**Kick-off: frame kit for a 5-inch camera drone**

Small film crews build and repair their own video-piloted quadcopters. They want one frame for fast chasing and for clean wide shots. We will sell 500 kits a year at a middle price, without motors, electronics or battery.

**It must take**
- four motors, each with four M3 screws on a 16 mm circle, a body up to 30 mm across and 15 N of pull; 127 mm propellers
- three circuit-board positions on a 20 mm square (M2), one also taking a 30.5 mm square (M3); stacks up to 18 mm high
- a nose camera, a 19 mm cube, tilting 0 to 40°
- an action camera and battery, 420 g together, pressed down at 7 g in a pull-out; 20 mm strap, battery plug 16 by 8 mm

**Flying**
- For chasing, motor spacing along and across the frame should agree within a tenth.
- For filming, the propellers must stay out of a 120° wide view, seen in plan from the nose edge.
- The owner changes between the two with pocket tools, leaving the boards in place and carrying no extra pieces.
- Propeller discs stay at least 8 mm apart.

**Limits**
- 130 g for the bare frame.
- It fits a case 270 by 240 by 40 mm either way, propellers off.
- It should survive a 100 N knock at a motor from any side. A broken arm must be replaceable without opening the body.
- It flies outdoors and lands on damp grass.

Our trade is cutting flat sheet on a router. We don't machine carbon- or glass-fibre sheet, and there is no money for moulds. Bought metric hardware is fine.

**Design reasoning**

## What the brief asks of the structure

Each arm carries 15 N upward in flight and must face 100 N in a crash. The upper deck carries 0.42 kg × 9.81 × 7 = 29 N. The hard part is the two layouts: chasing wants the motors nearly square, while filming wants the front pair moved back and outward.

## Two layouts from one set of arms

A one-piece cross has one layout, and a broken arm scraps it. So the arms are separate.

| Option | Result |
|---|---|
| A second pair of front arms | Six arms in the kit, two of them carried as spares: excluded by the brief |
| Straight arm that swings 26° on its inner screw | The motor stays on its face, but a root end 11.5 mm behind the screw sweeps 2 × 11.5 × sin 13° = 5.2 mm, so nothing can seat it closely |
| Cranked arm, turned over | No extra pieces and the same close seat both ways, but the motor must move to the other face |

I choose the cranked arm. Its two screws lie on a line 26° from the cross axis, and the motor lies 13° off that line, 77.5 mm from the outer screw. Turning the arm over swings the motor by 26°.

- **Chasing:** motors at x ±86.5, y ±83.8 mm. That is 173 across and 168 along, with 41 mm between the closest discs.
- **Filming:** front motors at x ±101.8, y +52.4. They stand 137 mm from the rear pair, which leaves 10 mm between discs.

From the nose edge at y = 80, the clear view in plan is 81° in the first layout and 136° in the second. All four arms are the same piece; in the first layout, neighbours lie opposite ways up.

## Split floor

Two 2 mm floors clamp the arm roots. The lower one runs on to the nose and the upper one to the tail. Carrying both to both ends would add about 6 g. It would also leave only 20 mm of height at the nose, where a 19 mm cube tilted 40° needs 19 × (cos 40° + sin 40°) = 26.8 mm. With the upper floor stopped short, the camera has 28 mm.

## Sheet for the arms

The shop doesn't machine carbon or glass, so an arm in either has to be bought ready cut. I compare three sheets that it can rout with one that it can't:

| Sheet | Arm with 100 N at the motor |
|---|---|
| Aluminium, 3 mm (about equal mass) | 480 MPa: common grades stay bent, and it conducts |
| Polycarbonate, 6 mm | Over three times as flexible as phenolic |
| Phenolic laminate, 6 mm | 120 MPa, against a strength of 100 to 150 |
| Carbon-epoxy, 6 mm, bought cut | 120 MPa, against a strength of 600; it conducts and costs more |

Phenolic laminate is the best of the sheets that the shop can rout, and it serves for the floors, the brace and the top plate. In the arms a 100 N knock could break it, so those are bought in carbon-epoxy, cut by an outside shop. The weakest section is at the outer screw, about 13.8 mm wide less a 3.05 mm hole. Its modulus is 10.8 × 6² / 6 = 65 mm³, so 15 N × 77.5 mm gives 18 MPa at full thrust. A knock gives 100 × 77.5 / 65, about 120 MPa, a fifth of the carbon's strength.

With a stiffness of 55 GPa, bend at full thrust is 15 × 77.5³ / (3 × 55000 × 216) = 0.2 mm. With 40 g of motor and propeller, that puts the first resonance near 220 Hz, or 13,200 rpm, a speed that the motors hold in flight. Phenolic, at 8 GPa, would bend 1.35 mm and resonate near 84 Hz, or 5,000 rpm, which the motor passes through as it spools up.

## Holding a root that must come out

Two M3 screws, 13.7 mm apart, hold each root. Their holes are 3.05 mm in the root and both floors, so the screws also act as dowels.

Thrust pries on the outer screw with 15 × (75.5 / 13.7 + 1) = 98 N. A torque of 0.8 N m gives at most about 0.8 / (0.2 × 0.003) = 1,330 N of clamp, less what the nut's nylon ring takes.

A sideways knock is worse. With the screws alone, 100 N aft on a front motor in the filming layout puts 100 × 75.5 / 13.7 = 550 N on the inner screw. A brace in the plane of the arms therefore gives each root a fork with 0.03 mm of play to each face, and passes part of the blow to the other arms. I estimate up to 190 N left on the inner screw and 500 N on the outer one, still to be tested.

## Decks and openings

- **Boards:** the stations are at y +54.2 on the lower floor, and at 0 and −49.7 on the upper. The middle one also takes the 30.5 mm pattern. Its screws enter from below, through 6 mm holes and 4.4 mm slots in the lower floor.
- **Top plate:** it stands 20 mm above the upper floor. Between the middle posts its narrowest section is 14 mm, beside the battery-lead window. With all 29 N at the middle of the 58 mm span, stress stays below 50 MPa.
- **Nose:** the standoffs leave 28 − 5 = 23 mm for the camera and its mount.

## Pieces and processes

At 500 kits a year, routing needs no tooling beyond a spoil board. It asks for inside corners larger than the cutter; the tightest here is 1.5 mm in radius, for a 2.5 mm cutter. Outlines and windows are chamfered 0.4 mm on both faces. The brace is routed from sheet no thicker than the arms, so that the floors clamp the roots.

| Piece | Count | Material | Process |
|---|---|---|---|
| Arm | 4 | Carbon-epoxy, 6 mm | Bought, cut by an outside shop |
| Brace | 1 | Phenolic laminate, 6 mm | Routed |
| Lower floor, upper floor, top plate | 1 each | Phenolic laminate, 2 mm | Routed |
| Standoff M3 × 20 / × 28 | 6 / 2 | Aluminium, anodised | Bought |
| Button screw M3 × 8 / × 16 | 12 / 8 | Steel | Bought |
| Lock nut M3 | 4 | Steel, nylon ring | Bought |
| Lead sleeve | 4 | Braided polyester | Bought, still to be added |

The 16 mm screw passes 10 mm of sheet and enters 6 mm into a standoff, or right through a nut.

## Leads

Motor leads lie along the arms and enter by the open sides. The battery plug drops through a window of 20 by 12.5 mm. The laminate insulates, so a chafed lead doesn't short to the floors. The carbon arms conduct, so the leads of each motor need a braided polyester sleeve; the four sleeves aren't in the model yet.

## Building and changing over

The frame is built upside down on its top plate, so that each screw into a standoff finds its thread as it goes in:

1. Screw the eight standoffs to the top plate.
2. Lay on the upper floor and fit its two tail screws.
3. Lay on the brace and the lower floor, and fit the two nose screws.
4. Push in the arms crosswise and fit their screws and nuts. Tighten when the last arm is home.

The nuts stand outside the top plate, within reach of a spanner. To change layout, the owner takes the motor off each front arm and removes one nut and two screws. He draws the arm out, turns it over, pushes it home and refits the motor on top. A broken arm comes out the same way. For the boards, the top plate lifts off by eight screws.

## Check against the brief

| Target | Verdict |
|---|---|
| Motor spacings within a tenth | Met: 173 and 168 mm |
| 120° clear view | Met in the filming layout: 136° |
| Discs 8 mm apart | Met: 10 mm at the closest |
| Change-over with pocket tools, no extra pieces | Met for tools and pieces, but each front motor must be unscrewed and refitted. Each change also breaks the inner screws' threadlocker and wears the nuts' nylon rings, so a reusable lock must be chosen |
| Arm replaced with the body closed | Met |
| 130 g | Met: 119 g without the lead sleeves |
| Case 270 × 240 × 40 mm | Bare frame met: 217 × 212 chasing, 242 × 186 filming, 35.3 high. Over the arms 40 − 9.65 = 30.3 mm is left for a motor with its shaft; the buyer must be asked how tall the motors are |
| Motor and board patterns, 18 mm stacks | Met: 20 mm clear |
| Camera tilt to 40° | Height met: 26.8 mm needed, 28 available. To be tested with the owner's tilting mount and a board at the front station |
| Strap and plug | Met: slots 27.6 mm long, window 20 × 12.5. An 18 mm middle stack leaves only 2 mm under the window, so the lead then goes by the tail notch |
| 15 N a motor, 29 N on the deck | Arms and top plate met: 18 MPa against 600, and under 50 against 100. The floors' bending at the roots isn't shown; it has to be worked out for this load and for the knock |
| 100 N knock | Arms met by calculation: 120 MPa, against 600. To be tested with the floors, the brace and the screws: an upward knock pries on the floors at the outer screw with 100 × (75.5 / 13.7 + 1) = 650 N |
| Damp grass | To be tested: the routed edges are unsealed and the steel screws and nuts can rust. A sealing coat and rustproof hardware must be specified first |
| Middle price | Not costed: needs a quote for the cut arms |

**Weak spots.** The carbon arms cost more than routed phenolic ones, and the buyer has yet to say whether pieces cut outside are allowed. The motors hold 13,200 rpm in flight, right at the arms' resonance, so before release the arm's section must change to move it clear, or damping be added. The arms must then pass the knock test and a flight test. Play in the fitted holes and forks can leave a motor up to an estimated 0.6 mm askew. The brace's necks, 2.5 mm wide, also need the knock test.

design.py (build123d, millimetres) builds the pieces and their assembly, and ends with product, the parts list, where each made piece names the folder of its shop programs. Its other words: bodies: what moves as one, the first standing still; joints: a tree, each at 0 in the pose drawn; order: each copy with the way it comes from, and how far; show: about six seconds of the product at work; carries: the load of its use; yearly: how many are made in a year; spec: the ratings, loads, sizes and flows of such a product; tools: tool points with their payload.

FILE: design.py

import math

from build123d import *


# ---- Sheet and heights
SHEET = "3K twill carbon-epoxy"  # of the arms, which an outside shop cuts
LAMINATE = "phenolic laminate"
PLATE_T = 2
ARM_T = 6
CLEAR_HEIGHT = 20  # room for the boards over the upper floor
EDGE_CHAMFER = 0.4
HOLE_CHAMFER = 0.3  # on a plate only where an M3 screw goes in: standoffs and nuts bear on a full face

# ---- Screws: ISO 7380 button heads
M3 = 3
M3_PITCH = 0.5
M3_TAP_DRILL = M3 - M3_PITCH
M3_HOLE = 3.2
FITTED_HOLE = 3.05  # for the arm screws, which act as dowels: reamed in both floors and in the roots
M2_HOLE = 2.2
HEAD_D, HEAD_H, HEAD_RIM, HEAD_FLAT_D = 5.7, 1.65, 0.25, 2.8
SOCKET_AF, SOCKET_DEPTH, SOCKET_MOUTH_D = 2, 1.1, 2.5
SOCKET_POINT_D, SOCKET_POINT_H = 1.9, 0.6
TIP_CHAMFER = 0.35
SHORT_SCREW, ARM_SCREW = 8, 16  # lengths: either goes 2 d into a standoff, and the arm screw passes right through a nut's nylon ring

# ---- Lock nuts: ISO 10511, with a nylon ring
NUT_AF, NUT_CORNERS_D, NUT_HEX_H, NUT_H = 5.5, 6, 2.4, 4
NUT_CROWN_D, NUT_CROWN_R = 5.2, 0.5
NUT_RING_D, NUT_RING_DEPTH = 3.8, 0.3

# ---- Standoffs: bought, the knurled M3 kind that is sold for such frames, in the stock lengths 20 and 28
STANDOFF_D = 5
STANDOFF_CHAMFER = 0.2
STANDOFF_GRAMS = 0.037  # for each mm of length
STANDOFF_THREAD = 9  # depth at each end
NOSE_STANDOFF_L = ARM_T + PLATE_T + CLEAR_HEIGHT
STANDOFF_X = 14
NOSE_Y, MIDDLE_Y, TAIL_Y = 77, 29, -68

# ---- Levels over the floor, on which the lower screw heads stand
LOWER_Z = HEAD_H
ARM_Z = LOWER_Z + PLATE_T
ARM_MID_Z = ARM_Z + ARM_T / 2
UPPER_Z = ARM_Z + ARM_T
DECK_Z = UPPER_Z + PLATE_T
TOP_Z = DECK_Z + CLEAR_HEIGHT

# ---- Arm. Outlines are lists of corners: (x, y, radius)
ROOT_ANGLE = 26  # of the screw line, from the cross axis
CRANK = 13  # of the shank, from the screw line: turning the arm over swings the motor by twice this
SCREW_PITCH = 13.7
ARM_REACH = 77.5  # outer screw to motor axis
ROOT_W = 14
ROOT_END = 11.5  # behind the inner screw; the root is symmetric about the screw line, so it seats either way up
ROOT_R = 2
HEEL = (13, 20)  # where the convex flank leaves the root, from the inner screw, and its radius
THROAT = (25.5, 135)  # the same for the concave flank
FORK_SKEW = 1.5  # of the fork, from the shank
FORK = [(-17.5, 5.5, 45), (-5.8, 11, 4), (-0.5, 9.4, 6), (4.8, 11.1, 13), (23, 22.8, 2.9)]  # neck, shoulder, waist, flank and prong, about the motor axis
FORK_CROTCH = (8.7, 0, 5.5)
MOTOR_PCD = 16  # standard 16 x 16 seat of 22xx to 24xx motors: four round holes for M3
MOTOR_CLIP_D = 7.2  # clears the motor shaft and its clip
ARM_DRAW = 40  # takes the root clear of the lobes, to be turned over

# ---- Centre brace
SEAT_PLAY = 0.03  # to the end and to each flank of a root: a push fit. With the fitted holes it leaves a motor 0.6 of play under the clamp
BRACE_W = 14.6
SEAT_R = 1.5  # tighter than the root's corner, which therefore stands clear
SEAT_DEPTH = 4.5
EAR_W, EAR_R = 4, 1  # bears on the flank toward the waist, when a motor is knocked away from it
HOOK_W, HOOK_R = 1.5, 0.8  # bears on the other flank, when a motor is knocked toward the waist
EAR_BLEND = 2
BRACE_EYE = [(2.3, 20.5, 2), (4.2, 6, 60)]  # a quarter of the long opening

# ---- Body plates
BODY_W = 34
END_MARGIN = 3  # beyond the end standoffs
NOSE_END, TAIL_END = NOSE_Y + END_MARGIN, TAIL_Y - END_MARGIN
CORNER_R = 2
WINDOW_W = 20

# ---- Floor plates: one outline, which runs to the tail on the upper and to the nose on the lower one
FLOOR_NOTCH = (0, 31.5, 12)  # between the small lobes
SMALL_LOBE = (47.5, 54.5, 7.4)
WAIST_BEND = (21.8, 18.5, 36)
WAIST = (19.3, 0, 65)
LARGE_LOBE = (37.5, 40.5, 5.6)
SHOULDER = (BODY_W / 2, 45.3, 9.5)
FLOOR_WINDOW_R = 2
NOSE_WINDOW_R = 1.5  # of the window and the slot in the nose
MIDDLE_WINDOW = (-8, 8)  # windows run from y to y
ROOT_WINDOW = (16, 26.5)  # over the front roots
UPPER_REAR_WINDOW = (-34.3, -ROOT_WINDOW[0])
LOWER_REAR_WINDOW = (-ROOT_WINDOW[1], -ROOT_WINDOW[0])
LOWER_WINDOW_W = 7.5  # of the three windows under the brace: the lower floor runs on unbroken under its rails and the root ends
TAIL_WINDOW = (-57.7, -41.7)
NOSE_WINDOW = (47, 61.4)
NOSE_SLOT = (67.7, 73.2)

# ---- Board stations: standard 20 x 20 (M2) and 30.5 x 30.5 (M3) patterns
SMALL_STACK = 20
LARGE_STACK = 30.5
FRONT_STATION_Y, REAR_STATION_Y = sum(NOSE_WINDOW) / 2, sum(TAIL_WINDOW) / 2
ACCESS_D = 6  # lets the M3 stack screws and their driver through the lower floor
M2_ACCESS_W = 4.4  # the same for the M2 stack screws, whose heads are 3.8 across: a slot under each pair

# ---- Top plate
PRONG_R = 1.5
NOSE_NOTCH_Y, NOSE_NOTCH_R = 63.8, 6.5
CAMERA_WINDOW, CAMERA_WINDOW_R = (35.8, 58.7), 6
LEAD_WINDOW, LEAD_WINDOW_R = (-17.5, -5), 5
SLOT_YS = (15.3, -38.3)  # middles of the two pairs of strap slots
SLOT_L, SLOT_W, SLOT_END_W = 27.6, 6.8, 5
SLOT_TAPER, SLOT_FLANK_R, SLOT_END_R = 4.5, 18, 1.5
SLOT_X = (WINDOW_W - SLOT_W) / 2
TAIL_NOTCH = [(7.6, TAIL_END, 1.5), (6, -65.3, 4.5)]

STANDING, HANGING = (Align.CENTER, Align.CENTER, Align.MIN), (Align.CENTER, Align.CENTER, Align.MAX)


def turned(corners, angle, at=(0, 0)):
    """Points or corners, turned about the origin and moved to at."""
    c, s = math.cos(math.radians(angle)), math.sin(math.radians(angle))
    return [(at[0] + x * c - y * s, at[1] + x * s + y * c, *rest) for x, y, *rest in corners]


def both_sides(corners):
    """Corners on the right, followed by their mirror images on the left."""
    return [*corners, *((-x, y, *rest) for x, y, *rest in reversed(corners) if x)]


def both_ends(corners):
    """Corners ahead of the x axis, followed by their mirror images behind it."""
    return [*corners, *((x, -y, *rest) for x, y, *rest in reversed(corners) if y)]


def rounded(corners):
    """The face inside a ring of rounded corners."""
    with BuildSketch() as sketch:
        with BuildLine():
            FilletPolyline(*[c[:2] for c in corners], radius=[c[2] for c in corners], close=True)
        make_face()
    return sketch.sketch


def window(span, radius=FLOOR_WINDOW_R, width=WINDOW_W):
    """A window on the centre line, from one y to another."""
    return Pos(0, sum(span) / 2) * RectangleRounded(width, span[1] - span[0], radius, mode=Mode.PRIVATE)


def square(pitch, y=0):
    """The four holes of a board station."""
    return both_sides([(pitch / 2, y + pitch / 2), (pitch / 2, y - pitch / 2)])


def outline_edges(piece):
    """The edges of the outline and the windows, on both faces of a flat piece."""
    return piece.edges().filter_by(Plane.XY).filter_by(lambda edge: not edge.is_closed)


def hole_edges(piece):
    return piece.edges().filter_by(lambda edge: edge.is_closed)


def mouths(piece, places, z):
    """The edges of the holes at these places, on the face at height z."""
    return hole_edges(piece).filter_by(lambda edge: any((edge.arc_center - Vector(*at, z)).length < HOLE_CHAMFER for at in places))


INNER_SCREW_AT = (STANDOFF_X, MIDDLE_Y)
OUTER_SCREW_AT = turned([(SCREW_PITCH, 0)], ROOT_ANGLE, INNER_SCREW_AT)[0]
INNER_HOLES = both_sides(both_ends([INNER_SCREW_AT]))  # front right, rear right, rear left, front left
OUTER_HOLES = both_sides(both_ends([OUTER_SCREW_AT]))
ARM_HOLES = INNER_HOLES + OUTER_HOLES
NOSE_HOLES = both_sides([(STANDOFF_X, NOSE_Y)])
TAIL_HOLES = both_sides([(STANDOFF_X, TAIL_Y)])
TOP_HOLES = NOSE_HOLES + INNER_HOLES + TAIL_HOLES


def make_arm():
    """Origin at the outer screw, midway between the faces; x, and the fibres, run to the motor."""
    inner = turned([(-SCREW_PITCH, 0)], -CRANK)[0]
    half = ROOT_W / 2
    root = [(HEEL[0], -half, HEEL[1]), (-ROOT_END, -half, ROOT_R), (-ROOT_END, half, ROOT_R), (THROAT[0], half, THROAT[1])]
    motor = (ARM_REACH, 0)
    with BuildPart() as arm:
        with BuildSketch():
            add(rounded(turned(root, -CRANK, inner) + turned(both_ends([*FORK, FORK_CROTCH]), FORK_SKEW, motor)))
        extrude(amount=ARM_T / 2, both=True)
        with Locations(inner, (0, 0)):
            Hole(FITTED_HOLE / 2)
        with Locations(motor):
            Hole(MOTOR_CLIP_D / 2)
            with PolarLocations(MOTOR_PCD / 2, 4, 45 + FORK_SKEW):
                Hole(M3_HOLE / 2)
        chamfer(outline_edges(arm), EDGE_CHAMFER)
        chamfer(hole_edges(arm), HOLE_CHAMFER)
    return arm.part


def make_brace():
    """Each root is pushed into a fork between an ear and a hook, so the brace takes a knock from either side. The hooks stand on a neck between two root ends."""
    end, flank = -ROOT_END - SEAT_PLAY, ROOT_W / 2 + SEAT_PLAY
    mouth = end + SEAT_DEPTH
    hook = [(mouth, flank + HOOK_W, HOOK_R), (mouth, flank, HOOK_R), (end, flank, ROOT_R)]
    ear = [(end, -flank, SEAT_R), (mouth, -flank, EAR_R), (mouth, -flank - EAR_W, EAR_R)]
    seat = turned(hook + ear, ROOT_ANGLE, INNER_SCREW_AT)
    ear_x, ear_y, _ = seat[-1]
    blend = (BRACE_W / 2, ear_y - (ear_x - BRACE_W / 2) * math.tan(math.radians(ROOT_ANGLE)), EAR_BLEND)
    with BuildPart() as brace:
        with BuildSketch():
            add(rounded(both_sides(both_ends([*seat, blend]))))
            add(rounded(both_sides(both_ends(BRACE_EYE))), mode=Mode.SUBTRACT)
        extrude(amount=ARM_T)
        chamfer(outline_edges(brace), EDGE_CHAMFER)
    return brace.part


def floor_outline(end_y):
    """The waisted floor, with its large lobes and its long end toward end_y."""
    way = math.copysign(1, end_y)
    short_end = [(x, -way * y, r) for x, y, r in (FLOOR_NOTCH, SMALL_LOBE, WAIST_BEND)]
    long_end = [(x, way * y, r) for x, y, r in (WAIST_BEND, LARGE_LOBE, SHOULDER)]
    return rounded(both_sides([*short_end, WAIST, *long_end, (BODY_W / 2, end_y, CORNER_R)]))


def make_lower_floor():
    """Lies under the arms and runs forward to the nose; carries the front board station. The screws of both middle stations pass through it, head and all."""
    with BuildPart() as plate:
        with BuildSketch():
            add(floor_outline(NOSE_END))
            for span in (NOSE_SLOT, NOSE_WINDOW):
                add(window(span, NOSE_WINDOW_R), mode=Mode.SUBTRACT)
            for span in (ROOT_WINDOW, MIDDLE_WINDOW, LOWER_REAR_WINDOW):
                add(window(span, width=LOWER_WINDOW_W), mode=Mode.SUBTRACT)
            with Locations(*both_sides([(SMALL_STACK / 2, 0)])):
                RectangleRounded(M2_ACCESS_W, SMALL_STACK + M2_ACCESS_W, FLOOR_WINDOW_R, mode=Mode.SUBTRACT)
        extrude(amount=PLATE_T)
        with Locations(*ARM_HOLES):
            Hole(FITTED_HOLE / 2)
        with Locations(*NOSE_HOLES):
            Hole(M3_HOLE / 2)
        with Locations(*square(SMALL_STACK, FRONT_STATION_Y)):
            Hole(M2_HOLE / 2)
        with Locations(*square(LARGE_STACK)):
            Hole(ACCESS_D / 2)
        chamfer(outline_edges(plate), EDGE_CHAMFER)
        chamfer(mouths(plate, ARM_HOLES + NOSE_HOLES + square(LARGE_STACK), 0), HOLE_CHAMFER)
    return plate.part


def make_upper_floor():
    """Lies on the arms and runs back to the tail; carries the middle and rear board stations."""
    with BuildPart() as plate:
        with BuildSketch():
            add(floor_outline(TAIL_END))
            for span in (ROOT_WINDOW, MIDDLE_WINDOW, UPPER_REAR_WINDOW, TAIL_WINDOW):
                add(window(span), mode=Mode.SUBTRACT)
        extrude(amount=PLATE_T)
        with Locations(*ARM_HOLES):
            Hole(FITTED_HOLE / 2)
        with Locations(*TAIL_HOLES, *square(LARGE_STACK)):
            Hole(M3_HOLE / 2)
        with Locations(*square(SMALL_STACK), *square(SMALL_STACK, REAR_STATION_Y)):
            Hole(M2_HOLE / 2)
        chamfer(outline_edges(plate), EDGE_CHAMFER)
        chamfer(mouths(plate, ARM_HOLES + TAIL_HOLES + square(LARGE_STACK), 0), HOLE_CHAMFER)
    return plate.part


def make_top_plate():
    """Carries the battery and the action camera, with slots for the strap and a window for the battery lead."""
    side = [(WINDOW_W / 2, NOSE_NOTCH_Y, NOSE_NOTCH_R), (WINDOW_W / 2, NOSE_END, PRONG_R), (BODY_W / 2, NOSE_END, PRONG_R), (BODY_W / 2, TAIL_END, CORNER_R), *TAIL_NOTCH]
    slot = rounded(both_sides(both_ends([(SLOT_END_W / 2, SLOT_L / 2, SLOT_END_R), (SLOT_W / 2, SLOT_L / 2 - SLOT_TAPER, SLOT_FLANK_R)])))
    with BuildPart() as plate:
        with BuildSketch():
            add(rounded(both_sides(side)))
            add(window(CAMERA_WINDOW, CAMERA_WINDOW_R), mode=Mode.SUBTRACT)
            add(window(LEAD_WINDOW, LEAD_WINDOW_R), mode=Mode.SUBTRACT)
            with Locations(*both_sides([(SLOT_X, y) for y in SLOT_YS])):
                add(slot, mode=Mode.SUBTRACT)
        extrude(amount=PLATE_T)
        with Locations(*TOP_HOLES):
            Hole(M3_HOLE / 2)
        chamfer(outline_edges(plate), EDGE_CHAMFER)
        chamfer(mouths(plate, TOP_HOLES, PLATE_T), HOLE_CHAMFER)
    return plate.part


def make_standoff(length=CLEAR_HEIGHT):
    """A bought standoff with an M3 thread in each end. Its knurl for the fingers is drawn smooth"""
    with BuildPart() as post:
        Cylinder(STANDOFF_D / 2, length, align=STANDING)
        Hole(M3_TAP_DRILL / 2)
        with Locations(Plane.XY.offset(length), Plane.YX):
            Hole(M3 / 2, STANDOFF_THREAD)
        ends = post.faces().filter_by(Plane.XY).sort_by(Axis.Z)
        chamfer(ends[0].edges() + ends[-1].edges(), STANDOFF_CHAMFER)
    return post.part


def make_nose_standoff():
    return make_standoff(NOSE_STANDOFF_L)


def make_screw(length):
    """ISO 7380 M3 button head; the face that bears is at z = 0."""
    with BuildPart() as screw:
        with BuildSketch(Plane.XZ):
            with BuildLine():
                Polyline((HEAD_FLAT_D / 2, HEAD_H), (0, HEAD_H), (0, -length), (M3 / 2 - TIP_CHAMFER, -length), (M3 / 2, TIP_CHAMFER - length), (M3 / 2, 0), (HEAD_D / 2, 0), (HEAD_D / 2, HEAD_RIM))
                RadiusArc((HEAD_D / 2, HEAD_RIM), (HEAD_FLAT_D / 2, HEAD_H), -M3)
            make_face()
        revolve(axis=Axis.Z)
        with BuildSketch(Plane.XY.offset(HEAD_H)):
            RegularPolygon(SOCKET_AF / 2, 6, major_radius=False)
        extrude(amount=-SOCKET_DEPTH, mode=Mode.SUBTRACT)
        with Locations((0, 0, HEAD_H)):
            Cone(0, SOCKET_MOUTH_D / 2, SOCKET_DEPTH, align=HANGING, mode=Mode.SUBTRACT)
        with Locations((0, 0, HEAD_H - SOCKET_DEPTH)):
            Cone(0, SOCKET_POINT_D / 2, SOCKET_POINT_H, align=HANGING, mode=Mode.SUBTRACT)
    return screw.part


def make_lock_nut():
    """ISO 10511 M3; the face that bears is at z = 0, and the nylon ring lies sunk in the crown."""
    with BuildPart() as nut:
        with BuildSketch():
            RegularPolygon(NUT_AF / 2, 6, major_radius=False)
            Circle(NUT_CORNERS_D / 2, mode=Mode.INTERSECT)
        extrude(amount=NUT_HEX_H)
        Cylinder(NUT_CROWN_D / 2, NUT_H, align=STANDING)
        fillet(nut.edges().sort_by(Axis.Z)[-1], NUT_CROWN_R)
        with Locations((0, 0, NUT_H)):
            CounterBoreHole(M3 / 2, NUT_RING_D / 2, NUT_RING_DEPTH)
    return nut.part


def arm_place(x, y):
    """An arm on the outer screw at x, y, in the X layout. Neighbours lie opposite ways up."""
    sweep = ROOT_ANGLE + CRANK
    heading = math.copysign(sweep if x > 0 else 180 - sweep, y)
    return Pos(x, y, ARM_MID_Z) * Rot(0, 0, heading) * Rot(0 if x * y > 0 else 180, 0, 0)


def from_below(at, z):
    return Pos(*at, z) * Rot(180, 0, 0)


if __name__ == "__main__":
    arm, standoff, nose_standoff, nut = make_arm(), make_standoff(), make_nose_standoff(), make_lock_nut()
    short_screw, arm_screw = make_screw(SHORT_SCREW), make_screw(ARM_SCREW)
    assembly = Compound(children=[
        Pos(0, 0, LOWER_Z) * make_lower_floor(),  # Lower floor-1
        Pos(0, 0, ARM_Z) * make_brace(),  # Brace-1
        *[arm_place(*at) * arm for at in OUTER_HOLES],  # Arm
        Pos(0, 0, UPPER_Z) * make_upper_floor(),  # Upper floor-1
        *[Pos(*at, DECK_Z) * nut for at in OUTER_HOLES],  # Lock nut
        *[from_below(at, LOWER_Z) * arm_screw for at in OUTER_HOLES],  # Outer arm screw
        *[from_below(at, LOWER_Z) * arm_screw for at in INNER_HOLES],  # Inner arm screw
        *[Pos(*at, DECK_Z) * standoff for at in INNER_HOLES + TAIL_HOLES],  # Standoff
        *[Pos(*at, ARM_Z) * nose_standoff for at in NOSE_HOLES],  # Nose standoff
        *[from_below(at, LOWER_Z) * short_screw for at in NOSE_HOLES],  # Floor screw
        *[from_below(at, UPPER_Z) * short_screw for at in TAIL_HOLES],  # Floor screw
        Pos(0, 0, TOP_Z) * make_top_plate(),  # Top plate-1
        *[Pos(*at, TOP_Z + PLATE_T) * short_screw for at in TOP_HOLES],  # Top screw
    ])


def copies(name, count):
    return [f"{name}-{n + 1}" for n in range(count)]


def bought_standoff(length):
    ends = [(0, STANDOFF_THREAD), (length, length - STANDOFF_THREAD)]
    return {"bought": f"knurled aluminium standoff M3 x {length}, female-female, outside {STANDOFF_D}", "material": "aluminium", "finish": ANODISED, "grams": round(STANDOFF_GRAMS * length, 2),
            "threads": [{"male": False, "d": M3, "pitch": M3_PITCH, "from": [0, 0, mouth], "to": [0, 0, bottom]} for mouth, bottom in ends]}


def screw_line(n):
    """The way that arm n is drawn out of its seat."""
    return [*((outer - inner) / SCREW_PITCH for outer, inner in zip(OUTER_HOLES[n - 1], INNER_HOLES[n - 1])), 0]


def post_steps(n, post):
    """One gripper holds a standoff to the top plate while the other drives its screw."""
    return [{"put": [post], "from": DOWN, "travel": 10}, {"put": [f"Top screw-{n}"], "from": UP, "travel": 15}]


def arm_steps(n):
    """An arm is pushed between the floors into its fork and held until its inner screw is in; the driver then holds the outer screw while the nut goes on."""
    return [
        {"put": [f"Arm-{n}"], "from": screw_line(n), "travel": ARM_DRAW},
        {"put": [f"Inner arm screw-{n}"], "from": DOWN, "travel": 20},
        {"put": [f"Outer arm screw-{n}"], "from": DOWN, "travel": 20},
        {"put": [f"Lock nut-{n}"], "from": UP, "travel": 15},
    ]


def arm_joints(side, n):
    """A front arm's nut and two screws come out; the arm is then drawn, turned over about its screw line and pushed home again."""
    outer, inner = OUTER_HOLES[n - 1], INNER_HOLES[n - 1]
    nut_off = {f"{side} nut": NUT_RUN}
    joints = [
        {"name": f"{side} outer screw", "type": "slide", "on": "body", "at": [*outer, LOWER_Z], "axis": DOWN, "range": [0, ARM_SCREW], "after": nut_off,
         "holds_by": [f"Lock nut-{n}", "Upper floor-1"]},
        {"name": f"{side} nut", "type": "screw", "on": f"{side} outer screw", "at": [*outer, DECK_Z], "axis": UP, "pitch": M3_PITCH, "range": [0, NUT_RUN]},
        {"name": f"{side} inner screw", "type": "screw", "on": "body", "at": [*inner, LOWER_Z], "axis": DOWN, "pitch": M3_PITCH, "range": [0, INNER_SCREW_RUN]},
        {"name": f"{side} arm", "type": "turn-slide", "on": "body", "at": [*outer, ARM_MID_Z], "axis": screw_line(n), "range": {"slide": [0, ARM_DRAW], "turn": sorted([0, TURN_OVER[side]])},
         "after": {**nut_off, f"{side} outer screw": ARM_SCREW, f"{side} inner screw": INNER_SCREW_RUN, f"{side} arm.slide": ARM_DRAW}, "holds_by": [f"Arm-{n}", "Upper floor-1"]},
    ]
    return [{**joint, "moves": joint["name"], "comes_out": True, "lifted": True} for joint in joints]


def both(joint, value):
    return {f"{side} {joint}": value for side in FRONT_ARMS}


FRONT_ARMS = {"right": 1, "left": 4}
TURN_OVER = {"right": 180, "left": -180}
POSTS = copies("Nose standoff", 2) + copies("Standoff", 6)  # in the order of the top screws
INNER_SCREW_RUN = 360 * ARM_SCREW / M3_PITCH
NUT_RUN = 360 * (ARM_SCREW + NUT_H) / M3_PITCH
CARBON, BLACK_STEEL, DARK_STEEL, ANODISED = "#2e2e30 plastic", "blackened steel", "#74726f steel", "black anodised aluminium"
UP, DOWN = [0, 0, 1], [0, 0, -1]

# The frame is sold without motors, boards or cables; these are estimates of the loads that the owner's parts put on it.
PAYLOAD_KG = 0.42  # action camera and battery
MOTOR_THRUST = 15  # newtons, each
PULL_OUT_G = 7  # full thrust on 850 g

product = {
    "name": "5-inch FPV quadcopter frame with reversible arms",
    "yearly": 500,
    "pieces": {
        "Lower floor": {"folder": "lower_floor", "material": LAMINATE, "finish": CARBON},
        "Upper floor": {"folder": "upper_floor", "material": LAMINATE, "finish": CARBON},
        "Top plate": {"folder": "top_plate", "material": LAMINATE, "finish": CARBON},
        "Brace": {"folder": "brace", "material": LAMINATE, "finish": CARBON},
        "Arm": {"folder": "arm", "material": SHEET, "finish": CARBON},
        "Standoff": bought_standoff(CLEAR_HEIGHT),
        "Nose standoff": bought_standoff(NOSE_STANDOFF_L),
        "Lock nut": {"bought": "ISO10511 M3", "finish": BLACK_STEEL},
        # Tightened to 0.8 N m in the nuts, 0.7 N m at the inner arm screws and 0.4 N m elsewhere. The threadlocker in the standoffs is left out
        "Outer arm screw": {"bought": f"ISO7380 M3x{ARM_SCREW}", "finish": DARK_STEEL},
        "Inner arm screw": {"bought": f"ISO7380 M3x{ARM_SCREW}", "finish": DARK_STEEL},
        "Floor screw": {"bought": f"ISO7380 M3x{SHORT_SCREW}", "finish": DARK_STEEL},
        "Top screw": {"bought": f"ISO7380 M3x{SHORT_SCREW}", "finish": DARK_STEEL},
    },
    # The rear arms come off by their two screws as the front ones do, but keep their place in both layouts and count with the body
    "bodies": {
        "body": ["Lower floor-1"],
        **{f"{side} arm": [f"Arm-{n}"] for side, n in FRONT_ARMS.items()},
        **{f"{side} outer screw": [f"Outer arm screw-{n}"] for side, n in FRONT_ARMS.items()},
        **{f"{side} nut": [f"Lock nut-{n}"] for side, n in FRONT_ARMS.items()},
        **{f"{side} inner screw": [f"Inner arm screw-{n}"] for side, n in FRONT_ARMS.items()},
    },
    "joints": [joint for side, n in FRONT_ARMS.items() for joint in arm_joints(side, n)],
    # Once it has its standoffs the top plate is laid on its screw heads, and the frame is built upside down: each floor gets its two screws as it is laid on,
    # and every later screw drops in from above. The arms go in crosswise and centre the brace; all screws are run down snug, and tightened when the last arm is home.
    "order": [
        {"put": ["Top plate-1"]},
        *[step for n, post in enumerate(POSTS, 1) for step in post_steps(n, post)],
        {"put": ["Upper floor-1"], "from": DOWN, "travel": 20},
        {"put": ["Floor screw-3", "Floor screw-4"], "from": DOWN, "travel": 20},
        {"put": ["Brace-1"], "from": DOWN, "travel": 20},
        {"put": ["Lower floor-1"], "from": DOWN, "travel": 20},
        {"put": ["Floor screw-1", "Floor screw-2"], "from": DOWN, "travel": 20},
        *[step for n in (1, 3, 4, 2) for step in arm_steps(n)],
    ],
    "show": [
        {"move": both("nut", NUT_RUN), "seconds": 0.6},
        {"move": both("outer screw", ARM_SCREW) | both("inner screw", INNER_SCREW_RUN), "seconds": 0.7},
        {"move": both("arm.slide", ARM_DRAW), "seconds": 0.9},
        {"move": {f"{side} arm.turn": angle for side, angle in TURN_OVER.items()}, "seconds": 1.6},
        {"move": both("arm.slide", 0), "seconds": 0.9},
        {"move": both("outer screw", 0) | both("inner screw", 0), "seconds": 0.7},
        {"move": both("nut", 0), "seconds": 0.6},
    ],
    "tools": [{"on": "Top plate-1", "at": [0, 0, TOP_Z + PLATE_T], "payload_kg": PAYLOAD_KG}],
    "carries": [{"on": ["Top plate-1"], "newtons": PAYLOAD_KG * 9.81 * PULL_OUT_G}],
    "spec": {
        "grams": 119,
        "size": [217, 212, None],
        "mates": [["Arm-1", f"PCD {MOTOR_PCD}"], ["Upper floor-1", f"holes {LARGE_STACK}"], ["Upper floor-1", f"holes {SMALL_STACK}"], ["Lower floor-1", f"holes {SMALL_STACK}"]],
        "loads": [{"on": name, "newtons": MOTOR_THRUST, "way": UP, "at": list((arm_place(*at) * Pos(ARM_REACH, 0)).position)} for name, at in zip(copies("Arm", 4), OUTER_HOLES)],
    },
}
